**Cordless pool cleaner with charging tray**

**Who and why**
- Owners of private pools up to 50 m² who don't want a floating cable. We sell online, by parcel. Leaks, transit damage and worn parts drive our returns.

**What it must do**
- Clean floor, walls and waterline, to 2 m depth, for 90 minutes a charge.
- Pump at least 10 m³/h; hold back particles over 0.2 mm.
- Hold at least 2.5 litres of dirt; the full container, with 3 kg of wet dirt, lifts out from above.
- Sink unaided, in fresh and salt pools.

**Limits**
- Parked on its tray: within 550 × 480 × 330 mm, to ship in one carton.
- Robot and tray together: 12 kg at most.
- Lifted by one handle, full of water: 200 N.
- Survives a 0.8 m drop in its carton.
- 250 running hours in chlorinated or salt water and sun.
- A 12 mm test finger in the outlet must not reach moving pump parts.

**Must fit**
- Our 10.8 V, 81 W electrical platform, and its charger: 12.6 V, 3 A, 5.5 × 2.1 mm plug.

**Service**
- The owner changes the filter and whatever wears on the pool's surface with screwdrivers, without opening anything sealed.

**Business**
- 20,000 a year. Retail €399; factory cost aim €140.
- The maker is an appliance plant with moulding, sheet metal, machining and electronics assembly. Its suppliers cover castings, forgings, extrusions, springs, rubber, foam, textiles, motors and battery packs.

## Design

## What the pool asks

A 10 × 5 m pool has 50 m² of floor and, at 1.5 m mean depth, 45 m² of wall. The robot steers by gyroscope only, so passes overlap and I want about three over each spot. With a brush 285 mm wide that is 95 × 3 / 0.285 = 1,000 m in 90 minutes, or 11 m/min.

The other load cases:
- 2 m of water: 0.2 bar from outside.
- 200 N at the handle.
- A carton drop, with the battery as the heaviest loose mass.

Coordinates: origin at the middle of the front axle, x across, y backward, z up, in mm.

## Sink, climb and stay dry

| Choice | Taken | Rejected, and why |
|---|---|---|
| Hull | Flooded shell round a small dry box | A sealed hull of 300 × 330 × 170 mm displaces 17 litres and must weigh 17 kg to sink; the limit is 12 |
| Drive | One gearmotor a side, its pinion between two wheels | Four hub motors add 2 × 0.54 kg, two more shaft seals and their cost |
| Outlet | Up through the top | A rear outlet gives no force toward a wall |
| Motors | Brushed | Brushless needs three costlier controllers; brushes should last 250 hours, which is to be tested |

Floats and one steel ballast plate trim the flooded robot to an estimated 2.5 N of weight under water. At 12 m³/h the jet presses with ρQ²/A = 1000 × 0.00333² / 0.00239 = 4.6 N. Holding a wall on the jet alone then needs friction of 2.5 / 4.6 = 0.54. Trapped air would spoil the sinking, so the band, deck, wheels and brush all have vents.

## Wheels, gears and brush

The pinion has 27 teeth of module 2, each wheel a ring of 76. The centre distance is 2 × (27 + 76) / 2 = 103 mm, which sets the 206 mm wheelbase. At 56 rpm the 176 mm tyres turn at 19.9 rpm: 11 m/min.

Each side has 1.2 × 76/27 = 3.4 N m at the wheels. The brush half takes 0.2 × 92/17 = 1.1 N m of it. The rest gives 2.3 / 0.088 = 26 N of push a side, against 2.5 N of weight for the whole robot.

At the 3 N m peak, with one wheel gripping, the tooth force is 3 / 0.027 = 111 N. The 6801 bearing then sees at most about 220 N, against a static rating near 1 kN.

An inner ring of 92 teeth on each front wheel turns a 17-tooth brush gear at 108 rpm. The fin tips move at 0.64 m/s against 0.18 m/s of travel, and sweep dirt back to the intake. They reach only 0.3 mm below the tyres, so the tyres carry the robot.

The wheels turn on slit HDPE bushes that stand still on the chassis stubs and take the wear.

## Pump, power and dirt

The propeller is 63 mm across with 36 mm pitch. At 2,800 rpm, without slip, it would move 0.036 × 46.7 × 0.00296 = 0.0050 m³/s, or 18 m³/h. I expect 12 to 14, to be tested.

The pump draws 4.7 A and each drive 1.4 A: 7.5 A at 10.8 V is 81 W. The 3S6P pack holds 10.8 × 13.2 = 143 Wh, enough for 1.76 hours.

Water enters a 160 × 28 mm belly slot, passes a flap into the basket, and leaves through 180 µm mesh.

## The dry box

Box and cover hold battery, board and all three motors. Three rotating shafts cross the wall, through twin-lip seals; the charging studs, two cable sockets and a relief valve have static seals. Each drive motor sits on a stainless plate between two O-rings, so its screws stay dry and its heat reaches the water.

Taken as a clamped strip 110 mm wide and 3 mm thick, the floor sees 0.5 × 0.02 × (110/3)² = 13 MPa. PC-ABS yields near 55.

## The handle's load path

The fingers reach 22 mm under a rib 18 mm deep and about 3 mm thick. With 200 N spread over an 80 mm hand and a 134 mm span, the rib alone sees 4,700 / 162 = 29 MPa; ASA yields near 45. Four screws pass the load to the handle cup, and two more, at 100 N each, to the box cover. Fourteen flange screws and six foot screws carry the rest down.

## Materials and processes

At 20,000 sets a year moulds pay back, and moulding puts bosses, teeth and snaps in one shot. Moulded walls need draft, mostly 0.55 to 1.2°; side features need slides.

| Pieces | Material | Process |
|---|---|---|
| Chassis, band, tray, contact plate, battery clamp, brush tube, pump duct | ABS | Injection moulding |
| Hood covers, deck, handle cup, lid, wheel covers | ASA, for sunlight | Injection moulding |
| Wheels, brush bushes and discs, rollers, hinge arms, lid catch | Acetal | Injection moulding |
| Wheel bushes | HDPE | Injection moulding |
| Pinions, brush gears | PA6-GF30, thinned for swelling | Injection moulding |
| Propeller | PP-GF30 | Injection moulding |
| Motor box, cover, drive housings | PC-ABS | Injection moulding; bearing seats bored |
| Basket, its door and handle, intake chute | PP | Injection moulding; basket over its mesh |
| Switch guard and base, lamp lens | PC | Injection moulding |
| Tyres; fin and sleeve rings | TPE; soft PVC | Injection moulding |
| Gasket, flaps | Silicone | Pressed |
| Brush sleeves; floats | PVA foam; PP foam | Cut from tube; moulded |
| Shafts and rod; plates and washers; studs; ballast | Stainless 316 | Turned; stamped; headed; sawn |
| Main and lamp boards | FR4 | Etched and reflowed |

Bought: motors, battery pack, bearings, seals, O-rings, connectors, relief valve, button, filter mesh, lamp, spring pins and screws.

## Charging without a plug on the robot

Cradles and side ribs on the tray guide the tyres. Two studs under the dry box press the tray's spring pins in by 4.7 of their 6 mm. A switch on the board keeps the studs dead in the water, and charges only between 0 and 45 °C.

## Cables, assembly, service

No robot cable crosses a moving joint. The button and lamp leads end in sealed M8 plugs with slack, so the hood lifts off with the box shut.

The dry box is built and leak-tested first, then screwed into the chassis. Pinions, band, top floats, basket and hood follow, then brush and wheels. To change a brush ring, the owner takes off the front wheels and the end screws of the brush rod. The basket lifts out without tools.

## Check against the brief

- **Pool up to 50 m², walls and waterline:** 990 m a charge, or about three passes; coverage to be tested. Climbing is missed as drawn; friction of 0.54 is a lot to ask of slimy tiles. The outlet must narrow so that the jet presses harder; how far has to be worked out against the 10 m³/h and the 81 W, since a throttled propeller draws more.
- **90 minutes, 10.8 V, 81 W, charger:** the time is met with a new pack, 1.76 h calculated; after 250 hours, or 167 charges, it must still hold 85%, which its supplier has to show. The 81 W is the motors' rated draw, with nothing to spare: the draw in water is to be measured, and the pump slowed if it is higher. The charger is met: its plug fits the tray's 5.5 × 2.1 mm socket, 12.6 V is 3 × 4.2 V, and its 3 A pass through pins rated for 5.
- **2 m depth:** stress in the box's floor is low; cover and seals to be tested.
- **10 m³/h:** to be tested. The deck's vents and the handle cup's drain let an estimated 0.2 m³/h bypass the intake, and the lid's seam adds to it.
- **0.2 mm particles, 2.5 litres:** volume met, about 3 litres. The mesh stops 0.18 mm, but the joint round the basket's door has a nominal gap of 0.2 mm, and the little that enters by the deck's vents isn't filtered, so particles are missed. Lifting 3 kg is to be tested. The basket can also rise 1.3 mm off the chassis' intake before its handle, at z = 141, meets the lid at 142.3, so the door needs soft seals toward both basket and intake; their squeeze has to be worked out against the lid's catch, which lets go at 20 to 40 N. The deck's vents need light flaps that let air out and shut under the pump's suction; how light has to be found by trial. The lid's seam is 0.5 mm wide, and by the hinge arms it needs the lip that backs it elsewhere. That lip leaves up to 0.2 mm, so it needs a soft seal too, which also loads the catch. A disc of filter mesh covers the handle cup's drain. The band's vents open outward through its wall, since holes into the hood would let the pump draw about another 0.2 m³/h unfiltered. Sinking has to be tested with the flaps.
- **Sinks unaided:** to be tested. Hung by its handle in salt water I estimate only 0.5 N of margin, which 1% of scatter in the robot's mass would use up. The ballast plate must be set by weighing the first robots under water, and the wall's friction worked out again with it.
- **Parked size:** met, about 474 × 413 × 291 mm with the charger socket, against 550 × 480 × 330.
- **12 kg:** met, 10.6 kg.
- **200 N lift:** calculated; proof load to be tested.
- **0.8 m drop:** to be tested. On the robot, the brush stands out furthest in front and the tyres behind.
- **250 hours:** to be tested, above all motor brushes, seals, acetal in chlorine and black ABS in the sun.
- **12 mm finger:** met; the grille's largest openings, between the cross and the inner ring, pass 2 × (13.2 − 1.8) / 2.414 = 9.4 mm, and the propeller's nut turns 44 mm below. A single ring as thin would leave at best 12.5 mm, and the finger would pass. The two rings are only 1.6 mm thick, so the jet keeps its 0.00239 m².
- **Owner service:** the filter is met, as a whole basket, since its mesh is moulded in. Tyres and brush are to be tested: the tyres hook into the rims, and the wheel covers, in the way of the brush, must be levered past a snap and the tyre's lip. A square-backed snap would lock there, so its back slopes at 31° to the axle, and a notch 10 mm wide lets a screwdriver under the cover's edge. The snap's hold in the drop is to be tested.
- **Cost:** not costed, so the €140 isn't shown; it needs quotes for the bought parts and process times for the rest. Brushed motors, two drives for four wheels and moulded gears serve it.
- **Shipping:** at 143 Wh the pack travels as class 9 goods. 81 W for 90 minutes already needs 122 Wh, above the 100 Wh relief. Whether your parcel carriers take it is still to be asked, and the pack needs its UN 38.3 transport test.

## Open points

The model that follows doesn't have these changes yet, and all of them hold up its release:
- **Narrower outlet:** climbing depends on it.
- **Door seals, flaps on the deck's vents, a lip under the lid's seam by the hinge arms and a soft seal along the seam:** filtering depends on them.

design.py (build123d, millimetres) builds the pieces and their assembly, and ends with product, the parts list, where each made piece names the folder of its shop programs. Its other words: bodies: what moves as one, the first standing still; joins: how the copies of a body hold; joints: a tree, each at 0 in the pose drawn; after: joints that move first; holds_by: the pair that keeps a setting, or hand, or load; loose: taken away before the rest moves; couples: gears, screws, belts and cables; cables: drawn only; order: each copy with the way it comes from, and how far; show: about six seconds of the product at work; comes_out: pulls right out; limbs: a latch, tab or flap that bends as part of its piece; yearly: how many are made in a year; spec: the ratings, loads, sizes and flows of such a product; drives: what moves each axis; tools: tool points with their payload. Part 1 of 3:

FILE: design.py
"""Robot coordinates: origin in the middle of the front axle, x across, y backward, z up. Pieces that turn about x are
drawn about z, with z the distance from the robot's middle plane. The tray has the coordinates of the floor."""
import functools
import math

from build123d import *


# ---- Moulding
WALL, DRAFT = 2.5, 0.75
BOSS, PILOT, CLEAR = 7, 2.8, 3.9  # for 3.5 thread-forming screws

# ---- Axes
HALF_WIDTH, TYRE_R, WHEELBASE = 222.5, 88, 206
PINION_Y = WHEELBASE / 2
MODULE, RING_TEETH, PINION_TEETH = 2, 76, 27  # tooth counts
BRUSH_MODULE, INNER_TEETH, BRUSH_TEETH = 1.5, 92, 17
FACE_WIDTH, BACKLASH, SWELL = 8, 0.18, 0.1  # in modules: backlash, and what the nylon gears gain in water
FIN_R, FIN_BITE, BRUSH_ARM = 56.5, 0.3, BRUSH_MODULE * (INNER_TEETH - BRUSH_TEETH) / 2  # the fins only just sweep the floor, so that the tyres carry the robot
BRUSH_ANGLE = 180 + math.degrees(math.asin((TYRE_R - FIN_R + FIN_BITE) / BRUSH_ARM))
BRUSH_Y, BRUSH_Z = BRUSH_ARM * math.cos(math.radians(BRUSH_ANGLE)), BRUSH_ARM * math.sin(math.radians(BRUSH_ANGLE))
PUMP_Y = 108
HINGE_Y, HINGE_Z, LID_SWING = 78, 160, 110
PITCH, STAND_X, STAND_Y = 20.8, 20, 180

# ---- Wheels
RING_X, FLANGE_X, TYRE_X, INNER_X, WEB_X, RIM_X = 173, 181, 184, 186, 194, 218
SEAT_R, RIM_BORE_R, COVER_R, TREAD_R, RIBS, KEYS = 80.5, 78, 76, 85, 60, 6
TYRE_LUG, TYRE_LUG_ANGLE = (8, 6, 2), 15  # width, length and height of the lugs that hook the tyre into pockets of the rim
HUB_X, HUB_END, HUB_BORE_R, STUB_R, STUB_END, BEARING_PLAY = 166, 208, 16.5, 14, 208.5, 0.15
COVER_SEAT, BEAD_X, TONGUE_ANGLES = 206, 209, (158, 153)
WASHER, WASHER_T, BUSH_KEY = (38, 6), 1.52, (4, 2.6)  # the key keeps a brush bush from turning
STUB_VENTS, STUB_VENT_D, STUB_VENT_R = 6, 5, 8.5  # holes in the washer, through which the hollow stub floods and drains
FLOOD_R, FLOOD_D, RIM_VENT, SPOKES, SPOKE_T = 46, 26, 8, 6, 1.6  # holes in the web, slots in the rim, and the chassis' ribs round each stub

# ---- Brush
FOAM_R, FOAM_BORE_R, FOAM_SEAT_R, FOAM_X = 56, 51.5, 52.5, 65  # sizes of the wet foam
FINS, FIN_RINGS, RING_LENGTH, SLEEVE_RING_LENGTH = 26, 2, 23, 46
SPLINES, SPLINE, LUG = 4, (4, 1.6), (3, 5)  # width and height of the tube's splines and of the discs' lugs
TUBE_R, TUBE_WALL, TUBE_X, DISC_R, DISC_T = 35, 2.5, 4.4, 44, 4
SLEEVE_RING_X = TUBE_X + FIN_RINGS * RING_LENGTH
TUBE_END, SHOULDER_LENGTH = SLEEVE_RING_X + 2 * SLEEVE_RING_LENGTH, FOAM_X - SLEEVE_RING_X
FOAM_WIDTH = TUBE_END - SHOULDER_LENGTH - FOAM_X
PIP_Z, PIP_HOLE = 7, 5  # the discs snap into holes this far from the tube's ends
ROD_D, RECESS_X, HEXAGON, JOURNAL_R, BUSH_END = 7.94, 187, 13, 8.5, 182
ROD_END, ROD_DRILL, ROD_THREAD, BRUSH_GEAR_X = RECESS_X + 0.15, 14, 11.5, BUSH_END + 2.3  # the screws tighten on the rod, and leave both halves free
LARGE_WASHER = (4.3, 12, 1)  # ISO 7093 M4

# ---- Chassis
SIDE_X, FLOOR_Z, FLOOR_T, DRUM_R, DRUM_X = 152, -70, 3, 82, 179
ARCH_R, STERN_R, FRONT_Y, SLOT = 61, 76, -48, 27
INTAKE_X, INTAKE_Y = 80, (171, 199)
VENT_X, VENT_Y, VENT_PEG_Y = [24 + 14 * k for k in range(7)], (244, 262), 267
ROLLERS, ROLLER_R, ROLLER_Z = [(x, y) for x in (-105, 105) for y in (62, 108)], 8, -66.5
FEET = [(x, y) for x in (-112, 112) for y in (40, 128)] + [(x, 72) for x in (-72, 72)]
BALLAST_Y, BALLAST, BALLAST_HOLE_X = 96, (170, 25.4, 6.35), 75
FLOAT_X, FLOAT_Y, FLOAT_Z, FLOAT_PEG = 103, -18, 38, 18  # the band's ledge keeps these on their pegs
TOP_FLOAT_X, TOP_FLOAT_Y, TOP_FLOAT_PEGS = 89, 61, [(-12, -20), (-12, 20)]  # and the handle's cup these
BAND_SCREWS = [(159, 130, 96), (159, 172, 92), (56, -38, 47)]  # x, y and height of the head's seat

# ---- Hood and band: half outlines, from the nose round to the tail
RIM = [(0, -77, 80), (60, -75, 80), (115, -68, 80), (150, -55, 81), (167, -28, 89), (170, 20, 100), (170, 105, 104), (167, 185, 97), (158, 239, 85), (141, 261, 77), (105, 270, 73), (55, 274, 71), (0, 275, 70)]
SHOULDER = [(0, -67, 110), (50, -64, 112), (92, -57, 117), (121, -44, 126), (138, -18, 142), (146, 28, 162), (148, 105, 171), (146, 180, 161), (141, 223, 141), (126, 242, 129), (94, 249, 124), (48, 251, 122), (0, 252, 122)]
CREST_Y, CREST_Z, CREST_R, SHOULDER_R = 100, 172, 259, 10  # the top is one arc from nose to tail
SHEER = [(-110, 80), (-52, 80, 50), (4, 99, 180), (120, 107, 500), (238, 89, 150), (310, 54)]  # y, z and corner radius of the joint between hood and band
SEAM, SEAM_GAP, LAP = [(116, 90), (113, 158), (106, 180)], 0.5, 6  # y, z of the lid's front edge, and the width of the lip that it shuts on
PANEL = [(0, -66, 380), (119, -41, 56), (134, 24, 240), (134, 234, 38), (0, 244, 900)]  # x, y and corner radius
FIELD = [(0, -53, 200), (80, -35, 60), (112, 50, 100), (112, 104, 8), (0, 104, 0)]
OVAL = [(0, 24, 0), (105, 24, 66), (105, 151, 60), (0, 151, 0)]
OVAL_GAP, OVAL_LEDGE, OVAL_STEP, LEDGE_NOTCH_X = 1.2, 6, 6.5, 45  # the lid's skirt shuts on a ledge round the oval, this wide and this far down
BAND_TOP = [(0, -81, 79), (60, -79, 79), (116, -72, 79), (152, -59, 80), (171, -30, 88), (174, 20, 99), (174, 105, 102), (171, 185, 95), (162, 241, 84), (144, 264, 76), (106, 273, 71), (55, 277, 69), (0, 278, 68)]
BAND_FOOT = [(0, -83, 55), (60, -81, 55), (117, -74, 55), (154, -61, 55), (173, -32, 55), (176, 20, 50), (177, 105, 25), (175, 190, 20), (170, 256, 5), (150, 281, 3), (108, 283, 3), (55, 284, 3), (0, 284, 3)]
VISOR, VISOR_Z, SKIRT_Z = [(0, 103), (80, 101), (140, 93), (165, 87), (186, 85)], 36, 31  # x, radius about the front axle
VISOR_EDGE = [(0, -93, 1100), (DRUM_X, -78, 36), (DRUM_X, 300, 0), (0, 300, 0)]  # it ends with the drums, clear of the wheels' flanges
MOUTH_AFT = 263
MOUTH = [(0, -28, 0), (148, -28, 36), (148, MOUTH_AFT - 4, 36), (0, MOUTH_AFT + 0.8, 1500)]  # the band's opening
BAND_VENTS, BAND_VENT_D = [(100, 98.5), (30, 74)], 5  # y, z in the band's sides and x, z in its nose, close under its ledge: the air leaves its skirts here, level or nose up
FINGER_RECESS, RECESS_Y = [(-66, 82), (-23, 12), (23, 12), (66, 82)], 270.8  # x, z, and the y of its floor
HANDLE_X, HANDLE_Y = 67, (32, 65)
HANDLE_Z, CUP_Z = 146, 121  # the grip's lower edge, and the cup's floor under the fingers
CUP = [(0, 10, 0), (70, 10, 8), (70, HANDLE_Y[1], 6), (0, HANDLE_Y[1], 0)]  # the fingers reach 22 under the front edge
CUP_VENT_Y, CUP_VENT_Z = (34, 41), 157  # a window in each end of the handle's recess lets the hood's air out while the robot hangs nose up
CUP_DRAIN, CUP_DRAIN_D = (0, 60), 5
OUTLET_R, VENT_HOLE = 31, (88, 110)
DECK_SCREWS = [(44, -49, 108), (120, -2, 135), (127, 50, 152)]  # x, y and height of the joint
LID_SCREWS = [(104, 229, 121), (127, 180, 144)]
HOOD_SCREW = (161, 86, 103.5)  # reached from below between the wheels
CUP_SCREWS, CUP_SEAT, WELLS = [(78, 28), (78, 54)], 144, [(-45, 46), (45, 46)]
ARM_X, ARM_WIDTH, ARM_SCREW, ARM_PLATE = 132, 11, 14, (127, 144)  # the plate's y and top
LIP_Y = 278
CATCH_AT, CATCH_X, CATCH_Z, CATCH_T, CATCH_LEAD = (235, 113), 13, 74, 2.6, 1.6  # the lid catch's seat (y, z), the band's lugs (x, z), its wall, and how far its tips are bevelled
BUTTON = Pos(0, -24, 144) * Rot(25, 0, 0)
GUARD_HINGE, GUARD_X, GUARD_SWING, GUARD_PILOT, GUARD_EYE = (15, 6), 26.9, 185, 1.7, 2.45  # it turns on two 2.2 screws, between O-rings squeezed to 1.15
NIB_X, NIB_Y, NIB_Z = 10, (-55.3, -46), 131  # the guard's fork straddles it
LAMP_Z, LAMP_LEAN = 94, 18.4

# ---- Motor box and pump
BOX_X, BOX_Y, BOX_Z, BOX_WALL, BOX_R = 126, (24, 140), (-57, 50), 3, 12
FLANGE_SCREWS = [(side * x, y) for side in (1, -1) for x, y in [(x, y) for x in (26, 78) for y in (BOX_Y[0] - 8, BOX_Y[1] + 8)] + [(BOX_X + 8, 69), (BOX_X + 2, BOX_Y[0] - 2), (BOX_X + 2, BOX_Y[1] + 2)]]
MOTOR_X, PORT_X, HOUSING_T, PORT_SCREW, MOTOR_PCD = 131, 137, 3, 23, 35
PLATE_SIZE, PLATE_R, PLATE_T, PILOT_HOLE, MOTOR_HOLE, BOSS_HOLE = 60, 6, 2.28, 25.1, 4.3, 7.3
PORT_R, PORT_BORE_R, PORT_GROOVE = 26, 21.8, (22.9, 25, 1.15)  # the groove's radii and depth, for an O-ring 46 x 1.5
BEARING_X, SEAL_X, NOSE_X, PINION_X = 152, 158.2, 165.7, 171
BEARING, BEARING_SEAT, JOURNAL_D, TRACK_D, TRACK_END = (12, 21, 5), 21.01, 12.005, 10, 164.2  # a 6801 bearing, in H7 and on k5
CROSS_PIN, CROSS_PIN_X = (3, 16), PINION_X - 1.3
STUD_X, STUD_Y, STUD, STUD_Z = 21, 53, (12, 2.5, 12), BOX_Z[0] - 1.2  # head across flats and high, length of the M4 shank; the head's seat
WINDOW = (41, 13)  # half sizes of the floor's opening for the tray's contact block
BATTERY, BATTERY_Y, BATTERY_Z, PAD_GAP = (168, 38, 68), 52, -45, 2  # foam 3 thick fills the gap
CLAMP_SCREWS, BOARD, BOARD_Y, BOARD_Z, BOARD_HOLES = [(x, BATTERY_Y) for x in (-97, 97)], (170, 46), 53, 35, [(x, y) for x in (-80, 80) for y in (-14, 14)]
PLUGS = {"left drive": 68, "button": 54, "battery": 44, "pump": 26, "thermistor": 14, "charge": -34, "lamp": -46, "right drive": -62}  # x of each pin 1, on the board's rear edge
XT30_PITCH, VH_PITCH = 5, 3.96
PUMP_Z, PUMP_EAR, PUMP_SEAL_Z, PROPELLER_Z, PUMP_FLAT_Z = 40, (31, 10), 59, (83, 102), 88
DUCT_Z, DUCT_R, DUCT_FOOT = (74, 166), 36, 30
CABLE_SOCKETS, RELIEF_VALVE, BOARD_T = [(108, 121), (-108, 121)], (76, 121), 1.6

# ---- Basket
BASKET_X, BASKET_Y, BASKET_Z, BASKET_TOP, BASKET_KINK, MESH_T = 126, (162, 256), -61, (128, 72), (226, -40), 0.3
DOOR_HINGE, DOOR_SWING, KNUCKLE_X, CHUTE_TOP, GRIP_X, GRIP_Y = (158, -60), 258, 110, -28, 55, 208
FLAP_PEGS, BASKET_LIFT = [-66, -22, 22, 66], 560
CHUTE_SEAT, CHUTE_SCREWS = -50, [(x, sum(INTAKE_Y) / 2) for x in (-INTAKE_X - 9, INTAKE_X + 9)]

# ---- Tray
TRAY_X, TRAY_Y, TRAY_WALL = 236, (-386, 18), 3
CRADLE_Y, CRADLE_R, CRADLE_Z, LANE_X = -285, 92, 29, 176
POST_Z, MID_POST_Z, FENCE_Z, STAGE_Z, STAGE_Y, PAN_Z = 74, 85, 44, 41, (-252, -122), 17
DRAINS = [(x, y) for x in (-77, 0, 77) for y in (-279, -318, -357, -85, -47)] + [(x, y) for x in (-155, 155) for y in (-279, -318, -85, -47)]
CONTACT_Y, TRAY_LAMP_Y, TRAY_LAMP_HOLE, LAMP_DISH, JACK_AT = CRADLE_Y + STUD_Y, -181, 12.5, 1, (-182, 18)
PLATE_SCREWS = [(x, CONTACT_Y - 3) for x in (-11, 11)]
GUIDE_X, GUIDE_SHIFT = (167, 178, 183), 6  # inner face, top and foot of the ribs that steer the front tyres to within 3 of the middle


# ---- Features

def cut(*solids):
    add([s for item in solids for s in (item if isinstance(item, list) else [item])], mode=Mode.SUBTRACT)


def keep(solid):
    add(solid, mode=Mode.INTERSECT)


def both(*solids):
    """The solids and their mirror images on the other side."""
    return [*solids, *(s.mirror(Plane.YZ) for s in solids)]


def pairs(places):
    return [(side * x, *rest) for x, *rest in places for side in (1, -1)]


def slope(height, angle=DRAFT):
    return abs(height) * math.tan(math.radians(angle))


def polar(r, angle):
    return r * math.cos(math.radians(angle)), r * math.sin(math.radians(angle))


def axle(y, z, side=1, angle=0):
    """The place of a piece that turns about x: its z points outward."""
    return Plane((0, y, z), x_dir=(0, *polar(1, angle)), z_dir=(side, 0, 0)).location


def sketch(points):
    return Face(Wire.make_polygon(points))


def section(profile):
    """A half section (radius, z), to be revolved about z."""
    return sketch([(r, 0, z) for r, z in profile])


def turned(profile):
    return Solid.revolve(section(profile), 360, Axis.Z)


def block(x0, x1, y0, y1, z0, z1):
    return Solid.make_box(abs(x1 - x0), abs(y1 - y0), abs(z1 - z0), Plane((min(x0, x1), min(y0, y1), min(z0, z1))))


def pin(d, z0, z1, x=0, y=0):
    return Solid.make_cylinder(d / 2, abs(z1 - z0), Plane((x, y, min(z0, z1))))


def post(d, root, tip, x=0, y=0, draft=DRAFT):
    """A drafted round post, d across at its tip."""
    return Solid.make_cone(d / 2 + slope(tip - root, draft), d / 2, abs(tip - root), Plane((x, y, root), z_dir=(0, 0, tip - root)))


def pilot(mouth, floor, x=0, y=0, d=PILOT):
    """The cored hole for a thread-forming screw, d across at its mouth."""
    return post(d - 2 * slope(floor - mouth, 0.55), mouth, floor, x, y, 0.55)


def drafted(face, root, tip, draft=DRAFT):
    """An anticlockwise sketch of lines and arcs, set at the height root and narrowing toward tip."""
    solid = Solid.extrude_taper(face, (0, 0, abs(tip - root)), draft) if draft else Solid.extrude(face, (0, 0, abs(tip - root)))
    return Pos(0, 0, root) * (solid if tip > root else solid.mirror(Plane.XY))


def rounded(points, r):
    area = sum(a[0] * b[1] - b[0] * a[1] for a, b in zip(points, points[1:] + points[:1]))
    face = sketch(points if area > 0 else points[::-1])
    return face.fillet_2d(r, face.vertices()) if r else face


def pad(x0, x1, y0, y1, root, tip, r=0, draft=DRAFT):
    """A drafted block with round corners, of these sizes at its root."""
    return drafted(rounded([(x0, y0), (x1, y0), (x1, y1), (x0, y1)], r), root, tip, draft)


def rib(x0, y0, x1, y1, root, tip, t=1.5):
    """A drafted rib between two points, t thick at its tip."""
    half = t / 2 + slope(tip - root)
    return Pos(x0, y0) * Rot(0, 0, math.degrees(math.atan2(y1 - y0, x1 - x0))) * pad(0, math.hypot(x1 - x0, y1 - y0), -half, half, root, tip)


def across(points, x0=-300, x1=300):
    """A side view (y, z), extruded along x."""
    return Solid.extrude(sketch([(x0, y, z) for y, z in points]), (x1 - x0, 0, 0))


def two_sided(face, width):
    """A side view (y, z), drafted both ways from the middle plane."""
    half = Solid.extrude(face, (0, 0, width / 2))
    half = half.draft(half.faces().sort_by(Axis.Z)[1:-1], Plane.XY, 0.75)
    return Plane.YZ.location * half.fuse(half.mirror(Plane.XY))


def flat_bore(d, flat, mouth, floor):
    """A drafted hole with a flat at x = flat, of these sizes at its floor, which lies below its mouth."""
    return post(d, mouth, floor, draft=0.55).cut(Pos(flat, 0, floor) * Rot(0, 0.55, 0) * block(0, d, -d, d, -1, mouth - floor + 1))


def hexagon(flats, z0, z1, draft=0):
    return drafted(rounded([polar(flats / math.sqrt(3), 60 * k) for k in range(6)], 0), z0, z1, draft)


def star(corners, count):
    """An outline in which the corners (radius, offset from the spoke) repeat round z."""
    return [Vector(r, t).rotate(Axis.Z, 360 * k / count) for k in range(count) for r, t in corners]


def gear(module, teeth, addendum=1.0, dedendum=1.25, thin=BACKLASH / 2):
    """The outline of a 20 degree involute gear, with a tooth on +x."""
    pitch, alpha = module * teeth / 2, math.radians(20)
    base, root, tip = pitch * math.cos(alpha), pitch - dedendum * module, pitch + addendum * module
    involute = lambda a: math.tan(a) - a
    half = lambda r: math.degrees((math.pi / 2 - thin) / teeth + involute(alpha) - involute(math.acos(min(base / r, 1))))
    edges, radii = [], (root, (max(root, base) + tip) / 2, tip)
    for k in range(teeth):
        a = 360 * k / teeth
        up, down = [polar(r, a - half(r)) for r in radii], [polar(r, a + half(r)) for r in radii[::-1]]
        edges += [Edge.make_three_point_arc(*up), Edge.make_line(up[2], down[0]), Edge.make_three_point_arc(*down), Edge.make_line(down[2], polar(root, a + 360 / teeth - half(root)))]
    return Face(Wire(edges))


# ---- Skin

def cornered(corners, grow=0.0):
    """An anticlockwise sketch through corners (x, y, radius), offset outward by grow."""
    spots, turns = [Vector(c[0], c[1]) for c in corners], []
    for k, corner in enumerate(corners):
        a, b = (spots[k] - spots[k - 1]).normalized(), (spots[(k + 1) % len(spots)] - spots[k]).normalized()
        angle = math.atan2(a.cross(b).Z, a.dot(b))
        out = Vector((a + b).Y, -(a + b).X).normalized()
        at = spots[k] + out * grow / math.cos(angle / 2)
        r = max(corner[2] + math.copysign(1, angle) * grow, 0) if len(corner) > 2 and corner[2] else 0
        reach = r * abs(math.tan(angle / 2))
        if abs(angle) > 1e-6:
            turns.append((at - a * reach, at - out * math.copysign(r / math.cos(angle / 2) - r, angle), at + b * reach))
    arcs = [Edge.make_three_point_arc(*t) for t in turns if (t[2] - t[0]).length > 1e-6]
    face = Face(Wire(arcs + [Edge.make_line(p[2], q[0]) for p, q in zip(turns, turns[1:] + turns[:1])]))
    return face if face.normal_at().Z > 0 else -face


def strap(path, thickness):
    """A band along a path of corners (u, v, bend radius)."""
    spots = [Vector(p[0], p[1]) for p in path]
    ways = [(b - a).normalized() for a, b in zip(spots, spots[1:])]
    sides = ([], [])
    for spot, corner, a, b in zip(spots, path, ways[:1] + ways, ways + ways[-1:]):
        mitre = Vector((a + b).Y, -(a + b).X) / (1 + a.dot(b)) * thickness / 2
        for side, sign in zip(sides, (1, -1)):
            side.append((*tuple(spot + mitre * sign)[:2], corner[2] + sign * math.copysign(thickness / 2, a.cross(b).Z) if len(corner) > 2 else 0))
    return cornered(sides[0] + sides[1][::-1])


def plan(half, grow=0.0, root=85, tip=190, draft=0.0):
    """An upright prism on a half outline."""
    return drafted(cornered(half + [(-x, y, r) for x, y, r in half[-2:0:-1]], grow), root, tip, draft)


def side_view(corners, grow=0.0, x0=-300, x1=300):
    return Solid.extrude(Plane.YZ.offset(x0) * cornered(corners, grow), (x1 - x0, 0, 0))


def walls(low, high, z0, z1, inset):
    """Leaning walls, lofted through two half outlines of points, from z0 to z1."""
    low, high = ([Vector(p) for p in half] + [Vector(-x, y, z) for x, y, z in half[-2:0:-1]] for half in (low, high))
    leans, run, rings = [(b - a) / (b.Z - a.Z) for a, b in zip(low, high)], [0], []
    for a, b in zip(low, low[1:]):
        run.append(run[-1] + (b - a).length)
    for z in (z0, z1):
        points = [a + lean * (z - a.Z) for a, lean in zip(low, leans)]
        ways = [((q - p).normalized() + (p - o).normalized()).cross(Vector(0, 0, 1)).normalized() for o, p, q in zip(points[-1:] + points, points, points[1:] + points[:1])]
        inner = [p - way * inset * math.hypot(1, lean.dot(way)) for p, way, lean in zip(points, ways, leans)]
        half = len(low) // 2 + 1
        side = Edge.make_spline(inner[:half], [(1, 0, 0), (-1, 0, 0)], parameters=run[:half], scale=False)
        rings.append(Wire([side, side.mirror(Plane.YZ)]))
    return Solid.make_loft(rings, ruled=True)


def vault(inset):
    """All that lies under the hood's top, or under a surface inset from it."""
    return axle(CREST_Y, CREST_Z - CREST_R, 1, 270) * pin(2 * (CREST_R - inset), -260, 260)


def crest(y, inset):
    """The height of that surface."""
    return CREST_Z - CREST_R + math.sqrt((CREST_R - inset) ** 2 - (y - CREST_Y) ** 2)


HOOD_FOOT = 50


@functools.cache
def hood(inset):
    solid = (walls(RIM, SHOULDER, HOOD_FOOT, 182, inset) & vault(inset)).solids()[0]
    return solid.fillet(SHOULDER_R - inset, [e for e in solid.edges() if min(v.Z for v in e.vertices()) > 80])


def shelled(outer, room, foot):
    """The shell between two bodies that stand on the same plane."""
    on_foot = lambda f: f.geom_type == GeomType.PLANE and abs(f.center().Z - foot) < 1e-4
    rim = next(filter(on_foot, outer.faces())).cut(*filter(on_foot, room.faces()))
    solid = Solid(Shell([*(f for body in (outer, room) for f in body.faces() if not on_foot(f)), *rim.faces()]))
    return solid.fix()


def under_sheer(lift=0.0):
    return side_view([(SHEER[0][0], -130), (SHEER[-1][0], -130), *SHEER[::-1]], lift)


def ahead_of_seam(shift=0.0):
    return across([(-200, 20), (SEAM[0][0] + shift, 20), *[(y + shift, z) for y, z in SEAM], (SEAM[-1][0] + shift, 220), (-200, 220)])


def behind_seam(shift=0.0):
    return block(-280, 280, 60, 330, 30, 210).cut(ahead_of_seam(shift))


# ---- Wheels

def hub_r(x):
    return HUB_BORE_R - slope(x - HUB_X - 0.5, 0.6)


def bush_key(r0, r1, z, way, play=0.0):
    return block(r0, r1, -BUSH_KEY[0] / 2 - play, BUSH_KEY[0] / 2 + play, z - way * 0.5, z + way * (BUSH_KEY[1] + 2 * play))


def rim_vents():
    return [Rot(0, 0, 360 * (k + 0.5) / KEYS) * pad(RIM_BORE_R - 4, RIM_BORE_R - 0.7, -RIM_VENT / 2, RIM_VENT / 2, TYRE_X, FLANGE_X) for k in range(KEYS)]


def rim_pockets():
    width, length = TYRE_LUG[:2]
    pocket = pad(RIM_BORE_R + 0.1, SEAT_R + 0.75, -width / 2 - 0.7, width / 2 + 0.7, FLANGE_X, TYRE_X + length + 0.2, 0, 3.2)
    return [Rot(0, 0, TYRE_LUG_ANGLE + 360 * k / KEYS) * pocket for k in range(KEYS)]


def make_wheel():
    ring_root, (width, length) = MODULE * (RING_TEETH / 2 - 1.25), TYRE_LUG[:2]
    with BuildPart() as wheel:
        revolve(section([
            (71.3, RING_X), (ring_root - 0.2, RING_X), (ring_root - 0.2, FLANGE_X), (SEAT_R + 2, FLANGE_X), (SEAT_R + 2, TYRE_X),
            (SEAT_R + 0.2, TYRE_X), (SEAT_R - 0.2, RIM_X), (RIM_BORE_R + 0.1, RIM_X),
            (RIM_BORE_R - 0.6, BEAD_X + 2), (RIM_BORE_R - 0.6, BEAD_X + 0.3), (RIM_BORE_R, BEAD_X + 0.2), (RIM_BORE_R - 0.35, TYRE_X),  # snap bead
            (ring_root + 0.2, TYRE_X), (ring_root, WEB_X + 3), (HUB_BORE_R + 3, WEB_X + 3), (HUB_BORE_R + 2.85, HUB_END),
            (hub_r(HUB_END), HUB_END), (HUB_BORE_R, HUB_X + 0.5), (HUB_BORE_R + 0.5, HUB_X),
            (HUB_BORE_R + 2.7, HUB_X), (HUB_BORE_R + 3.1, WEB_X), (60, WEB_X), (60, INNER_X), (71.1, INNER_X)]), Axis.Z)
        extrude(Pos(0, 0, RING_X) * gear(MODULE, RING_TEETH).cut(Face(Wire.make_circle(72))), FACE_WIDTH, dir=(0, 0, 1))
        gaps = gear(BRUSH_MODULE, INNER_TEETH, 1.25, 0.8, -BACKLASH / 2)
        extrude(Pos(0, 0, INNER_X) * gaps.cut(Face(Wire.make_circle(50))), FACE_WIDTH, dir=(0, 0, 1), mode=Mode.SUBTRACT)
        with PolarLocations(0, KEYS):
            add([rib(HUB_BORE_R + 5, 0, 72, 0, WEB_X + 2, COVER_SEAT, 1.8), rib(71, 0, RIM_BORE_R + 1, 0, TYRE_X - 1, COVER_SEAT, 1.3)])
            add(pad(SEAT_R - 1, SEAT_R + 1.5, -1.5, 1.5, TYRE_X - 1, RIM_X - 4))  # keys that drive the tyre
        with PolarLocations(FLOOD_R, KEYS, 180 / KEYS):
            cut(post(FLOOD_D, WEB_X + 3, WEB_X))  # the room under the cover floods, vents and drains at any angle
        with PolarLocations(0, KEYS, TYRE_LUG_ANGLE):
            add(pad(RIM_BORE_R - 1.7, RIM_BORE_R + 1, -width / 2 - 2.5, width / 2 + 2.5, TYRE_X - 1, TYRE_X + length + 2))  # floors of the pockets
        cut(rim_vents(), rim_pockets())
    return wheel.part


def make_tyre():
    (width, length, height), bore = TYRE_LUG, SEAT_R - 1.45
    with BuildPart() as tyre:
        extrude(Pos(0, 0, TYRE_X) * sketch(star([(TREAD_R, -2.7), (TYRE_R, -1.7), (TYRE_R, 1.7), (TREAD_R, 2.7)], RIBS)), HALF_WIDTH - TYRE_X - 2, dir=(0, 0, 1))
        revolve(section([(COVER_R, RIM_X), (TREAD_R - 0.3, RIM_X), (TREAD_R - 0.3, HALF_WIDTH - 1.2), (TREAD_R - 2, HALF_WIDTH), (COVER_R + 3, HALF_WIDTH), (COVER_R, HALF_WIDTH - 2)]), Axis.Z)
        cut(turned([(0, TYRE_X), (bore, TYRE_X), (bore - 0.4, RIM_X), (COVER_R, RIM_X), (COVER_R, HALF_WIDTH), (0, HALF_WIDTH)]))  # stretched 2% over the rim
        with PolarLocations(0, KEYS):
            cut(pad(SEAT_R - 3, SEAT_R + 1.6, -1.6, 1.6, TYRE_X - 1, RIM_X - 3))
        with PolarLocations(0, KEYS, TYRE_LUG_ANGLE - 90):
            add(across([(bore + 1, TYRE_X), (bore - 0.3, TYRE_X), (bore - height, TYRE_X + length / 2), (bore - height, TYRE_X + length), (bore + 1, TYRE_X + length)], -width / 2, width / 2))
    return tyre.part


def dome(top, r=90):
    """The wheel cover's crown, down to the wheel's web."""
    arc = Edge.make_three_point_arc((0, 0, top), (r / 2, 0, top - 1.5), (r, 0, top - 6))
    return Solid.revolve(Face(Wire([arc, *Wire.make_polygon([(r, 0, top - 6), (r, 0, WEB_X), (0, 0, WEB_X), (0, 0, top)], close=False).edges()])), 360, Axis.Z)


def make_wheel_cover():
    skirt, top = RIM_BORE_R - 0.7, HALF_WIDTH - 1.2
    with BuildPart() as cover:
        add(dome(top) & pin(142, COVER_SEAT, HALF_WIDTH))
        with BuildSketch(Plane.XY.offset(RIM_X - 2)) as tongue:
            with BuildLine():
                Polyline((-8, 30), (4, 31), (69, 19))
                ThreePointArc((69, 19), (71.5, 0), (69, -19))
                Polyline((69, -19), (4, -31), (-8, -30))
                ThreePointArc((-8, -30), (-27, 0), (-8, 30))
            make_face()
        add(extrude(tongue.sketch, 8, mode=Mode.PRIVATE) & dome(HALF_WIDTH))
        cut(dome(top - 2.2))
        revolve(section([(70, RIM_X - 2.4), (skirt - 2.2, RIM_X - 2.4), (skirt - 2, COVER_SEAT), (skirt - 0.3, COVER_SEAT), (skirt + 0.6, BEAD_X - 1), (skirt + 0.6, BEAD_X - 0.7),
                         (skirt, BEAD_X + 0.3), (skirt - 0.15, RIM_X - 0.2), (COVER_R - 0.2, RIM_X - 0.2), (COVER_R - 0.8, RIM_X + 1), (72.5, RIM_X + 1), (70, RIM_X - 0.8)]), Axis.Z)  # the snap's back slopes, so that the cover can be levered off
        cut(pad(-80, -71.5, -5, 5, RIM_X + 2, BEAD_X + 3))  # notch for a screwdriver, opposite the tongue
    return cover.part


def stub_r(x):
    return STUB_R - slope(x - SIDE_X, 0.6)


def spoke(r0, r1, play=0.0):
    return rib(r0, 0, r1, 0, SIDE_X - 1, HUB_X - 2, SPOKE_T + 2 * play)


def bush_slit():
    """Slit lengthwise, a wheel bush goes onto a stub of any size within the moulding's scatter."""
    return pad(-22, -10, -0.9, 0.9, HUB_X - 3, STUB_END, 0, 0.55)


def make_wheel_bush():  # it stands still on the stub and takes the wear
    start, flange, bore = HUB_X - 6, HUB_X - 2, lambda x: stub_r(x) + 0.02
    with BuildPart() as bush:
        revolve(section([(bore(start) + 0.5, start), (HUB_BORE_R, start), (HUB_BORE_R + 0.1, flange), (20, flange), (20, HUB_X), (hub_r(HUB_X) - BEARING_PLAY, HUB_X),
                         (hub_r(STUB_END - 0.5) - BEARING_PLAY, STUB_END - 0.5), (hub_r(STUB_END) - 0.7, STUB_END), (bore(STUB_END), STUB_END), (bore(start + 0.5), start + 0.5)]), Axis.Z)
        with PolarLocations(0, SPOKES):
            cut(spoke(12, 19, 0.15))  # its collar straddles the chassis' ribs
        cut(bush_slit())
    return bush.part


def make_wheel_washer():
    with BuildPart() as washer:
        Cylinder(WASHER[0] / 2, WASHER_T, align=(Align.CENTER, Align.CENTER, Align.MIN))
        Hole(WASHER[1] / 2)
        with PolarLocations(STUB_VENT_R, STUB_VENTS):
            Hole(STUB_VENT_D / 2)
    return washer.part


def make_pinion():
    z0, z1, root = PINION_X, PINION_X + FACE_WIDTH, MODULE * (PINION_TEETH / 2 - 1.25)
    with BuildPart() as pinion:
        extrude(Pos(0, 0, z0) * gear(MODULE, PINION_TEETH, 1 - SWELL, thin=BACKLASH / 2 + SWELL), FACE_WIDTH, dir=(0, 0, 1))
        cut([turned([(7, face), (root - 2.6, face), (root - 2.8, face + way * 2.5), (7.2, face + way * 2.5)]) for face, way in ((z0, 1), (z1, -1))])
        (d, length), hub = CROSS_PIN, CROSS_PIN_X - 2.5
        add([post(14, z0 + 3, hub), pad(-length / 2 - 2.4, length / 2 + 2.4, -4.6, 4.6, z0 + 3, hub, 2)])
        cut(pin(8.2, hub, z1), pad(-length / 2 - 0.3, length / 2 + 0.3, -d / 2 - 0.1, d / 2 + 0.1, hub, CROSS_PIN_X + d / 2 + 0.05))  # slot for the cross pin
    return pinion.part


# ---- Brush

def fin_hub(length):
    """The hub of a ring of fins, with keyways for the tube's splines. Turned on by one spline, its fins stand half a pitch on."""
    bore, (width, height), draft = TUBE_R + 0.05, SPLINE, slope(length, 0.55)
    with BuildPart() as hub:
        revolve(section([(bore + draft, 0), (bore + 3.2 + draft, 0), (bore + 3.2, length), (bore, length)]), Axis.Z)
        with PolarLocations(0, SPLINES):
            cut(pad(TUBE_R - 2, bore + height + 0.1 + draft, -width / 2 - 0.1 - draft, width / 2 + 0.1 + draft, 0, length, 0, 0.55))
    return hub.part


def fin(r, length, ring_length):
    half = 0.6 + slope(ring_length, 0.55)
    return pad(TUBE_R + 2.6, r, -half, half, 0, length, 0, 0.55)


def make_fin_ring():  # the fins stand on short rings, not on one wrapped skin
    with BuildPart() as ring:
        add(fin_hub(RING_LENGTH))
        with PolarLocations(0, FINS):
            add(fin(FIN_R, RING_LENGTH - 1.2, RING_LENGTH))
    return ring.part


def make_sleeve_ring():  # two stand back to back, and their low fins form the groove that holds a sleeve
    length = SLEEVE_RING_LENGTH
    with BuildPart() as ring:
        add(fin_hub(length))
        with PolarLocations(0, FINS):
            add([fin(FIN_R, SHOULDER_LENGTH, length), fin(FOAM_SEAT_R + slope(length, 0.55), length - 1.2, length)])
    return ring.part


def make_foam_sleeve():
    with BuildPart() as sleeve:
        with BuildSketch():
            Circle(FOAM_R)
            Circle(FOAM_BORE_R, mode=Mode.SUBTRACT)  # stretched 2% in its groove
        extrude(amount=FOAM_WIDTH)
    return sleeve.part


def tube_notches():
    (width, depth), length = LUG, TUBE_END - TUBE_X
    return [pad(-DISC_R, DISC_R, -width / 2 - 0.1, width / 2 + 0.1, end, floor) for end, floor in ((0, depth + 0.2), (length, length - depth - 0.2))]


def make_brush_tube():
    length, bore, (width, height) = TUBE_END - TUBE_X, TUBE_R - TUBE_WALL, SPLINE
    with BuildPart() as tube:
        revolve(section([(bore, 0), (TUBE_R - 0.5, 0), (TUBE_R, 0.5), (TUBE_R, length - 0.5), (TUBE_R - 0.5, length), (bore, length), (bore - slope(length / 2, 0.55), length / 2)]), Axis.Z)
        with PolarLocations(0, SPLINES):
            add(across([(TUBE_R - 1, 11), (TUBE_R + height, 15), (TUBE_R + height, length - 15), (TUBE_R - 1, length - 11)], -width / 2, width / 2))
        cut(tube_notches(), [Plane.XZ.location * pin(PIP_HOLE, -DISC_R, DISC_R, 0, z) for z in (PIP_Z, length - PIP_Z)])
    return tube.part


def make_brush_disc():
    grip = TUBE_R - TUBE_WALL - 0.1
    with BuildPart() as disc:
        revolve(section([(0, -DISC_T), (DISC_R, -DISC_T), (DISC_R, 0), (grip, 0), (grip - 0.1, 10), (grip - 0.6, 12), (grip - 2.4, 12), (grip - 2.6, 0), (9.9, 0), (9.6, 14), (6.6, 17), (0, 17)]), Axis.Z)
        with PolarLocations(0, 6, 30):
            add(rib(8, 0, grip - 1.5, 0, -1, 9))
        cut(hexagon(HEXAGON + 0.3, -DISC_T, 14, 0.6), pin(ROD_D + 0.3, 0, 18))
        add(both(pad(grip - 1, TUBE_R - 0.2, -LUG[0] / 2, LUG[0] / 2, 0, LUG[1])))  # lugs that drive the tube
        with PolarLocations(0, 2):
            add(across([(grip - 1, PIP_Z - 1.8), (grip + 0.8, PIP_Z - 1.8), (grip + 0.8, PIP_Z - 1), (grip - 1, PIP_Z + 3)], -1.5, 1.5))
        with PolarLocations(25, 6):
            cut(pin(7, -DISC_T, 0))  # the tube floods and drains through these
    return disc.part


def make_brush_gear():
    z0, z1, shoulder = BRUSH_GEAR_X, BRUSH_GEAR_X + FACE_WIDTH, TUBE_END + DISC_T
    with BuildPart() as wheel:
        extrude(Pos(0, 0, z0) * gear(BRUSH_MODULE, BRUSH_TEETH, thin=(BACKLASH + SWELL) / 2), FACE_WIDTH, dir=(0, 0, 1))
        add([post(2 * JOURNAL_R, z0, shoulder, draft=0.6), hexagon(HEXAGON + 0.15, shoulder, shoulder - 15, 0.6)])
        bore = ROD_D / 2 + 0.15
        cut(turned([(0, shoulder - 16), (bore, shoulder - 16), (bore, shoulder - 10), (bore + 0.3, shoulder), (bore + 0.55, shoulder + 2), (bore + 0.95, RECESS_X), (7.6, RECESS_X), (7.8, z1), (0, z1)]))
    return wheel.part


def make_brush_bush():
    bore = lambda x: JOURNAL_R + slope(x - TUBE_END - DISC_T, 0.6) + BEARING_PLAY + 0.1
    start = SIDE_X - 2
    with BuildPart() as bush:
        revolve(section([(bore(start), start), (10.76, start), (11.05, BUSH_END - 6), (11.05, BUSH_END), (13.5, BUSH_END), (13.5, BUSH_END + 2), (bore(BUSH_END) + 0.6, BUSH_END + 2), (bore(BUSH_END), BUSH_END + 1.4)]), Axis.Z)
        add(bush_key(10.8, 13.2, BUSH_END, -1))
    return bush.part


def make_brush_rod():
    r, thread_end, floor = ROD_D / 2, ROD_END - ROD_THREAD, ROD_END - ROD_DRILL
    end = [(r, ROD_END - 0.5), (r - 0.5, ROD_END), (2, ROD_END), (2, thread_end), (1.65, thread_end), (1.65, floor + 1), (0, floor)]  # tapped M4
    with BuildPart() as rod:
        revolve(section([*[(a, -z) for a, z in end[::-1]], *end]), Axis.Z)
    return rod.part


# ---- Hood

LEDGE = WALL + 0.05  # the panels lie on a ledge this deep
LAMP = Pos(0, RIM[0][1] + (SHOULDER[0][1] - RIM[0][1]) * (LAMP_Z - RIM[0][2]) / (SHOULDER[0][2] - RIM[0][2]), LAMP_Z) * Rot(-90, 0, 0)  # z runs backward
CATCH_SCREW = (0, CATCH_AT[0], CATCH_AT[1] + WALL)


def hanging_boss(x, y, z):
    """A screw boss that hangs from a shell down to z, cored all the way up."""
    return post(BOSS, z + 40, z, x, y, 0.6).cut(pilot(z, z + 40, x, y))


def hood_frame(other_half, screws, inside):
    """One half of the blue surround, with the ledge that carries its panel and the cups for the panel's screws."""
    ledge = plan(PANEL, 2.2).cut(vault(2 * WALL))
    room = hood(WALL).cut(ledge, *inside, *[post(11.5, z + 24, z - WALL, x, y) for x, y, z in screws])
    with BuildPart() as frame:
        add(shelled(hood(0), max(room.solids(), key=lambda s: s.volume), HOOD_FOOT))
        cut(other_half, under_sheer())
        pocket = plan(PANEL, 0.2).cut(vault(LEDGE))
        window = plan(PANEL, -6).cut(*[pin(14, z - 4, z + 24, x, y) for x, y, z in screws])
        cut(pocket.fuse(window, *[s for x, y, z in screws for s in (post(BOSS + 0.4, z + 24, z, x, y), pin(CLEAR, z - 5, z + 1, x, y))]))
    return frame.part


def lap_room(inset):
    """What lies under the lid's front edge, beside the hinge arms."""
    strip = (ahead_of_seam(LAP) & behind_seam(-3)).cut(pad(-ARM_X - 8, ARM_X + 8, 0, 300, 190, 20, 0, 1))
    return [hood(inset) & side for side in strip.solids()] if inset else strip.solids()


def make_front_cover():
    lap = [side.cut(hood(2 * WALL - 0.3)) for side in lap_room(0)]
    with BuildPart() as cover:
        add(hood_frame(behind_seam().cut(*lap_room(WALL + 0.2)), pairs(DECK_SCREWS), [*lap, *[hanging_boss(*p) for p in pairs([HOOD_SCREW])]]))
        cut(LAMP * pin(18.1, -6, 8))
    return cover.part


def make_lid_frame():
    ribs = [rib(140, y, 175, y, 172, 80, 1.1).cut(Pos(x, 0, 100) * Rot(0, -lean, 0) * block(-90, 0, 0, 300, -60, 120)) for x, y, lean in ((161, 156, 17), (160, 186, 17), (156, 214, 18))]
    cheek = rib(CATCH_X + 0.6, CATCH_AT[0] + 8, CATCH_X + 0.6, MOUTH_AFT, CATCH_AT[1] + 17, CATCH_AT[1] - 7, 1)  # one on each side keeps the catch from turning on its screw
    with BuildPart() as lid:
        add(hood_frame(ahead_of_seam(SEAM_GAP), pairs(LID_SCREWS) + [CATCH_SCREW], both(*ribs, cheek, hanging_boss(ARM_X + ARM_SCREW, *ARM_PLATE))))
        add((pad(-22, 22, RIM[-1][1] - 2.5, LIP_Y, 66, 80, 1.5) & under_sheer(2.2)).cut(under_sheer()))  # lip for the finger
    return lid.part


def make_lid_panel():
    screws = pairs(LID_SCREWS + [(ARM_X - ARM_SCREW, *ARM_PLATE)]) + [CATCH_SCREW]
    with BuildPart() as panel:
        add(plan(PANEL, -0.2) & vault(0))
        cut(vault(WALL).cut(plan(OVAL, OVAL_GAP + 2.3, 175, 150, 1).cut(vault(OVAL_STEP - 0.1)), *[hanging_boss(*p) for p in screws]))
        cut(ahead_of_seam(SEAM_GAP), plan(OVAL, OVAL_GAP + 0.3, 150, 180, DRAFT))
    return panel.part


def button_pad(inset):
    """The slanted seat of the power button."""
    return post(46 - 2 * inset, 120, 165, 0, BUTTON.position.Y + 1, 3).cut(BUTTON * block(-60, 60, -60, 60, -inset, 60))


HINGE_CHEEKS = (ARM_X - ARM_WIDTH / 2 - 0.3, ARM_X - 18)


def deck_body(inset):
    """The deck's top with its raised field, oval and button seat."""
    field = Pos(0, 85, 170) * Rot(-0.8, 0, 0) * Pos(0, -85, -170) * vault(inset - 0.5)  # runs out toward the rear
    nib = pad(inset - NIB_X, NIB_X - inset, NIB_Y[0] + inset, NIB_Y[1] - inset, 112, NIB_Z - inset, 0, 1)
    return vault(inset).fuse(plan(FIELD, 3 - inset, 110, 180, 6) & field, plan(OVAL, -inset, 150, 180, 1) & vault(inset - 1.6), button_pad(inset), nib)


def make_deck():
    y0, y1 = HANDLE_Y
    vents = both(pad(CUP[1][0] - 2, CUP[1][0] + 5, *CUP_VENT_Y, CUP_SEAT, 179))
    under = [
        plan(OVAL, 0, 150, 180, 1).cut(plan(OVAL, -2.4, 150, 180, 1), vault(OVAL_STEP + 2.2), ahead_of_seam()),
        plan(CUP, 2.7, 178, CUP_SEAT, DRAFT).cut(plan(CUP, 0.3, CUP_SEAT, 178, 0.75), *vents), rib(-71, y0 - 1.2, 71, y0 - 1.2, 176, HANDLE_Z, 3),
        *both(rib(WELLS[1][0], CUP[0][1] - 1, WELLS[1][0], y0 - 1, 176, CUP_SEAT + 2, 1.6)),  # the grip, and the gussets that stiffen it
        post(2 * OUTLET_R + 4, 175, DUCT_Z[1] + 0.1, 0, PUMP_Y),
        *both(*[pad(x - 3.6, x, HINGE_Y - 6, HINGE_Y + 6, 175, HINGE_Z - 5) for x in HINGE_CHEEKS]),
        *[hanging_boss(*p) for p in pairs(DECK_SCREWS + [(x, y, CUP_SEAT) for x, y in CUP_SCREWS])]]
    notches = both(block(LEDGE_NOTCH_X - 4, LEDGE_NOTCH_X + 4, OVAL[2][1] + OVAL_GAP + 2.3, 170, 150, 175))
    with BuildPart() as deck:
        add((plan(PANEL, -0.2) & ahead_of_seam()).fuse(plan(OVAL, 0, 150, 190, 1)) & deck_body(0))
        cut(deck_body(WALL).cut(*under))
        add((plan(OVAL, OVAL_LEDGE) & vault(OVAL_STEP)).cut(vault(OVAL_STEP + 2.2), plan(OVAL, -1), ahead_of_seam(), *notches))
        cut(pad(-HANDLE_X, HANDLE_X, y0, y1, HANDLE_Z - 1, 180, 6), post(2 * OUTLET_R - 0.4, 160, 180, 0, PUMP_Y), pin(22.4, 130, 165, 0, BUTTON.position.Y + 0.5))
        cut(both(pin(4, 160, 180, *VENT_HOLE), axle(HINGE_Y, HINGE_Z) * pin(3.95, 106, 130)))
    return deck.part


WELL_SEAT = BOX_Z[1] + BOX_WALL + 14


def make_handle_cup():
    floor = CUP_Z - 2.2
    with BuildPart() as cup:
        add(plan(CUP, 2.2, CUP_SEAT, floor, 1))
        add([pad(x - 9, x + 5, y - 5, y + 5, CUP_SEAT, CUP_SEAT - WALL, 4) for x, y in CUP_SCREWS] + [pad(-x - 5, -x + 9, y - 5, y + 5, CUP_SEAT, CUP_SEAT - WALL, 4) for x, y in CUP_SCREWS])
        add([post(12.6, floor, WELL_SEAT - WALL, x, y) for x, y in WELLS])  # the wells carry the robot's weight down to the motor box
        cut(plan(CUP, 0, CUP_SEAT, CUP_Z, 1), [post(8.4, CUP_Z, WELL_SEAT, x, y) for x, y in WELLS])
        cut([pin(CLEAR, 60, 160, x, y) for x, y in WELLS + pairs(CUP_SCREWS)], pin(CUP_DRAIN_D, floor, CUP_Z, *CUP_DRAIN))
        add(both(pad(CUP[1][0], CUP[1][0] + 2.2, CUP_VENT_Y[0] + 0.3, CUP_VENT_Y[1] - 0.3, CUP_SEAT, CUP_VENT_Z)))  # tongues fill the deck's slots up to the windows
    return cup.part


def make_drain_mesh():  # glued under the cup's drain
    with BuildPart() as mesh:
        Cylinder(CUP_DRAIN_D / 2 + 1.5, MESH_T, align=(Align.CENTER, Align.CENTER, Align.MAX))
    return mesh.part

def make_hinge_arm():
    y, top = ARM_PLATE
    with BuildPart() as arm:
        path = [(HINGE_Y, HINGE_Z), (HINGE_Y - 10, 111, 9), (106, 111, 14), (y, top - 12, 8), (y, top - 1)]
        add(two_sided(strap(path, 3.8), ARM_WIDTH))
        add(two_sided(Pos(HINGE_Y, HINGE_Z) * Face(Wire.make_circle(5)), ARM_WIDTH))
        plate = [(y - 8, top - 5), (y - 6, top - 5), (y - 6, top - 3), (y + 10, top - 3), (y + 10, top - 5), (y + 12, top - 5), (y + 12, top + 1), (y - 8, top + 1)]
        add(two_sided(rounded(plate, 0), 2 * ARM_SCREW + 10).cut(block(-30, 30, 0, 200, top, 200)))
        cut(axle(HINGE_Y, HINGE_Z) * pin(4.25, -10, 10), both(pin(CLEAR, top - 5, top + 1, ARM_SCREW, y)))
    return arm.part


CATCH = Pos(0, MOUTH_AFT, CATCH_Z) * Rot(math.degrees(math.atan2(CATCH_Z - HINGE_Z, MOUTH_AFT - HINGE_Y)), 0, 0)  # z runs the way that the lid lifts


def catch_slot():
    half, (y, z) = CATCH_X - CATCH_T, CATCH_AT
    return pad(-half, half, y - 7.5, 280, 60, z - CATCH_T, 0, 0.6)


def make_lid_catch():  # two prongs click under the band's lugs, and let go at a pull of 20 to 40 N
    (y, z), side = CATCH_AT, CATCH_X - 0.2
    tip = [tuple((CATCH * Pos(0, u, v)).position)[1:] for u, v in ((0.5, 5), (0.5, -8), (-6.5, -8), (-6.5, 2))]
    with BuildPart() as catch:
        add(two_sided(rounded([(y - 6, z - CATCH_T - 1), (y - 6, z), (y + 14, z), *tip], 0), 2 * side))
        cut(catch_slot(), pin(CLEAR, z - CATCH_T, z + 1, 0, y))
        barb = sketch([(x, -6, v) for x, v in ((side - 1, 0), (side, 0), (side + 2.2, -1.4), (side + 2.2, -2.2), (side, -7.5), (side - 1, -7.5))])
        add(both(CATCH * Solid.extrude(barb, (0, 6, 0))))
        lead_in = sketch([(x, -8, v) for x, v in ((side + 2.2, -2.2), (side - CATCH_LEAD, -8), (side + 2.2, -8))])
        cut(both(CATCH * Solid.extrude(lead_in, (0, 10, 0))))
    return catch.part


def make_guard_base():
    y, z = GUARD_HINGE
    with BuildPart() as base:
        add([post(42, 0, 2), pad(-33, 33, y - 5, y + 6, 0, 2, 2)])
        add(both(pad(28, 33, y - 3.5, y + 3.5, 1, z + 3.5, 1.5)))
        cut(pin(22.2, -1, 3), axle(y, z) * pin(GUARD_PILOT, -40, 40))
    return base.part


GUARD_TAB = [(-15, 7.5), (-26, 7.5, 5), (-34, -1.5)]


def make_guard():
    y, z = GUARD_HINGE
    with BuildPart() as guard:
        add(post(38, 2.05, z + 2.5).cut(post(34, 2, z + 0.5), block(-30, 30, y - 5, 30, 0, z + 0.5), block(-30, 30, y, 30, 0, 20)))
        add(pad(-GUARD_X + 0.3, GUARD_X - 0.3, y - 5, y, z + 0.5, z + 2.5))
        add(both(axle(y, z) * pin(5.8, 20, GUARD_X)))
        add(Solid.extrude(Plane.YZ.offset(-14) * strap(GUARD_TAB, 2), (28, 0, 0)))
        cut(both(axle(y, z) * pin(GUARD_EYE, 19, 30)), block(-NIB_X - 0.2, NIB_X + 0.2, -50, -22, -10, 20))
    return guard.part


LAMP_FACE, LAMP_BOARD_Z, LAMP_END = Rot(-LAMP_LEAN, 0, 0), 7, 26  # the resin in the long well seals the cable's jacket


def make_lamp_lens():
    with BuildPart() as lens:
        add(turned([(0, -6), (9.06, -6), (8.6, LAMP_END), (0, LAMP_END)]).cut(LAMP_FACE * block(-20, 20, -20, 20, -20, -0.5)))
        crown = Edge.make_three_point_arc((0, 0, -2.4), (6, 0, -2), (10.2, 0, -1.2))
        add(LAMP_FACE * Solid.revolve(Face(Wire([crown, *Wire.make_polygon([(10.2, 0, -1.2), (10.3, 0, -0.1), (0, 0, -0.1), (0, 0, -2.4)], close=False).edges()])), 360, Axis.Z))
        cut(turned([(0, -6), (6.2, -6), (6.4, LAMP_BOARD_Z), (7.1, LAMP_BOARD_Z), (7.35, LAMP_END), (0, LAMP_END)]).cut(LAMP_FACE * block(-20, 20, -20, 20, -20, 0.2)))
    return lens.part


# ---- Band

def arch(profile, y, inset):
    """A body of revolution about an axle, on a half profile (x, radius)."""
    half = [(r - inset, min(x, profile[-1][0] - inset)) for x, r in profile]
    outline = [(r, 0, -x) for r, x in half[::-1] if x] + [(r, 0, x) for r, x in half]
    crown = [Edge.make_spline(outline)] if not profile[0][0] else Wire.make_polygon(outline, close=False).edges()
    legs = Wire.make_polygon([outline[-1], (0, 0, outline[-1][2]), (0, 0, outline[0][2]), outline[0]], close=False)
    return axle(y, 0, 1, 270) * Solid.revolve(Face(Wire([*crown, *legs.edges()])), 360, Axis.Z)


BAND_BASE = -4


@functools.cache
def band_body(inset):
    skirt = (walls(BAND_TOP, BAND_FOOT, BAND_BASE, 112, inset) & under_sheer(-0.05 - inset)).solids()[0]
    if not inset:
        skirt = skirt.fillet(3, [e for e in skirt.edges() if min(v.Z for v in e.vertices()) > 50 and any(f.geom_type == GeomType.BSPLINE for f in skirt.faces() if e in f.edges())])
    visor = arch(VISOR, 0, inset) & under_sheer(-7 - inset)
    fender = arch([(118, 60), (148, 85 - inset / 5), (186, 85 - inset / 5)], WHEELBASE, inset)
    recess = Solid.extrude(Pos(0, RECESS_Y - inset, 70) * Rot(5, 0, 0) * Pos(0, 0, -70) * (Plane.XZ * cornered([(x, z, 5) for x, z in FINGER_RECESS], inset)), (0, 40, 0))
    return skirt.fuse(visor, fender).cut(recess, block(-300, 300, -200, 400, -100, BAND_BASE)).solids()[0]


def band_trim():
    """What lies under the band's lower edge."""
    steps = across([(-120, -10), (300, -10), (300, 0.1), (WHEELBASE, 0.1), (WHEELBASE, SKIRT_Z), (0, SKIRT_Z), (0, VISOR_Z), (-120, VISOR_Z)])
    return steps.fuse(*both(*[axle(y, 0, 1, 270) * pin(2 * DRUM_R + 1.8, SIDE_X - 4.2, 300) for y in (0, WHEELBASE)], block(SIDE_X - 4.2, 300, WHEELBASE, 300, 0, VISOR_Z)))


def make_band():
    wells = pairs(BAND_SCREWS)
    tongues = both(pad(SIDE_X - 3.2, SIDE_X + 0.3, PINION_Y - SLOT / 2 - 1.05, PINION_Y + SLOT / 2 + 1.05, 108, 6, 0, 0.55).cut(axle(PINION_Y, 0) * pin(SLOT, 140, 160)))
    baffle = rib(3 - SIDE_X, FRONT_Y - 1.8, SIDE_X - 3, FRONT_Y - 1.8, 84, 70)  # with tongues and laps it closes the chassis, so that the pump draws through the basket
    laps = both(pad(SIDE_X - 5.6, SIDE_X - 2.5, 252, 300, 90, 0.1, 0, 0.55).cut(axle(WHEELBASE, 0) * pin(2 * DRUM_R - 14, 140, 160)))
    under = [post(12, 108, z - WALL, x, y) for x, y, z in wells] + [post(10, 108, z - LEDGE, x, y) for x, y, z in pairs([HOOD_SCREW])] + tongues + laps + [baffle]
    mouth = plan(MOUTH, 0, 66, 120).cut(*both(block(CATCH_X, CATCH_X + 10, MOUTH_AFT - 5.5, 280, 60, 130))).fuse(block(-CATCH_X, CATCH_X, 250, MOUTH_AFT + 3.3, 66, 120))  # lugs for the lid's catch
    with BuildPart() as band:
        add(shelled(band_body(0), max(band_body(WALL).cut(*under).solids(), key=lambda s: s.volume), BAND_BASE))
        add((plan(MOUTH, 2.3, 60, 115, 0.55) & under_sheer(2.5)).cut(under_sheer(-1)))
        cut(band_trim().cut(*laps, *both(block(SIDE_X - 4, SIDE_X + 1, PINION_Y - 15, PINION_Y + 15, 5, 40))).fuse(block(-250, 250, -150, 350, -9, 120).cut(plan(VISOR_EDGE, 0, -10, 130)), mouth))
        cut([post(8, 112, z, x, y) for x, y, z in wells], [pin(CLEAR, z - 3, z + 2, x, y) for x, y, z in wells + pairs([HOOD_SCREW])])
        cut(both(axle(*BAND_VENTS[0]) * pin(BAND_VENT_D, 165, 180), Plane.XZ.location * pin(BAND_VENT_D, 70, 90, *BAND_VENTS[1])))  # outward, so that the pump can't draw through them
    return band.part


# ---- Chassis

def tub_view(inset, x0, x1):
    """The tub from the side: over the brush, along the floor and up round the stern."""
    r, stern, floor, front = ARCH_R + inset, STERN_R - inset, FLOOR_Z + inset, FRONT_Y + inset
    about = lambda y, z, radius, angle: (x0, y + polar(radius, angle)[0], z + polar(radius, angle)[1])
    over = [about(BRUSH_Y, BRUSH_Z, r, a) for a in (math.degrees(math.acos((front - BRUSH_Y) / r)), 45, 2)]
    aft = [about(WHEELBASE, 0, stern, a) for a in (math.degrees(math.asin(floor / stern)), -30, 0)]
    lines = [[over[2], (x0, over[2][1] + 1.3, floor), aft[0]], [aft[2], (x0, 300, 0), (x0, 300, 120), (x0, front - 1.6, 120), over[0]]]
    return Solid.extrude(Face(Wire([Edge.make_three_point_arc(*over), Edge.make_three_point_arc(*aft), *(e for line in lines for e in Wire.make_polygon(line, close=False).edges())])), (x1 - x0, 0, 0))


def between_walls(half, z0, z1):
    """The room between the side walls, half wide at z0 and narrowing toward z1."""
    return pad(-half, half, -200, 400, z0, z1, 0, 0.55)


BRUSH_AXLE = axle(BRUSH_Y, BRUSH_Z)
INTAKE = (-INTAKE_X, INTAKE_X, *INTAKE_Y)
BASKET_SEAT = BASKET_Z - 2.2
SPRUE_HOLE = (8, BALLAST_Y)  # drilled where the sprue stood, and covered by the ballast


def wheel_side(y):
    """Drum, ribs and stub axle for one wheel."""
    x0 = SIDE_X - 1
    with BuildPart() as side:
        revolve(section([(DRUM_R - 2.8, x0), (DRUM_R, x0), (DRUM_R, SIDE_X), (DRUM_R - 0.3, DRUM_X), (DRUM_R - 2.4, DRUM_X)]), Axis.Z)
        revolve(section([(10.6, x0), (stub_r(x0), x0), (stub_r(STUB_END - 1), STUB_END - 1), (stub_r(STUB_END) - 0.6, STUB_END), (11.2, STUB_END)]), Axis.Z)
        add(post(9.6, x0, STUB_END, draft=0.55))
        with PolarLocations(0, SPOKES, BRUSH_ANGLE):
            add(spoke(12, DRUM_R - 1.5))
        with PolarLocations(0, 3):
            add(rib(3.5, 0, 12.5, 0, x0, STUB_END - 2, 1))
        cut(pilot(STUB_END, SIDE_X, d=4.4))
    return axle(y, 0) * side.part.solids()[0]
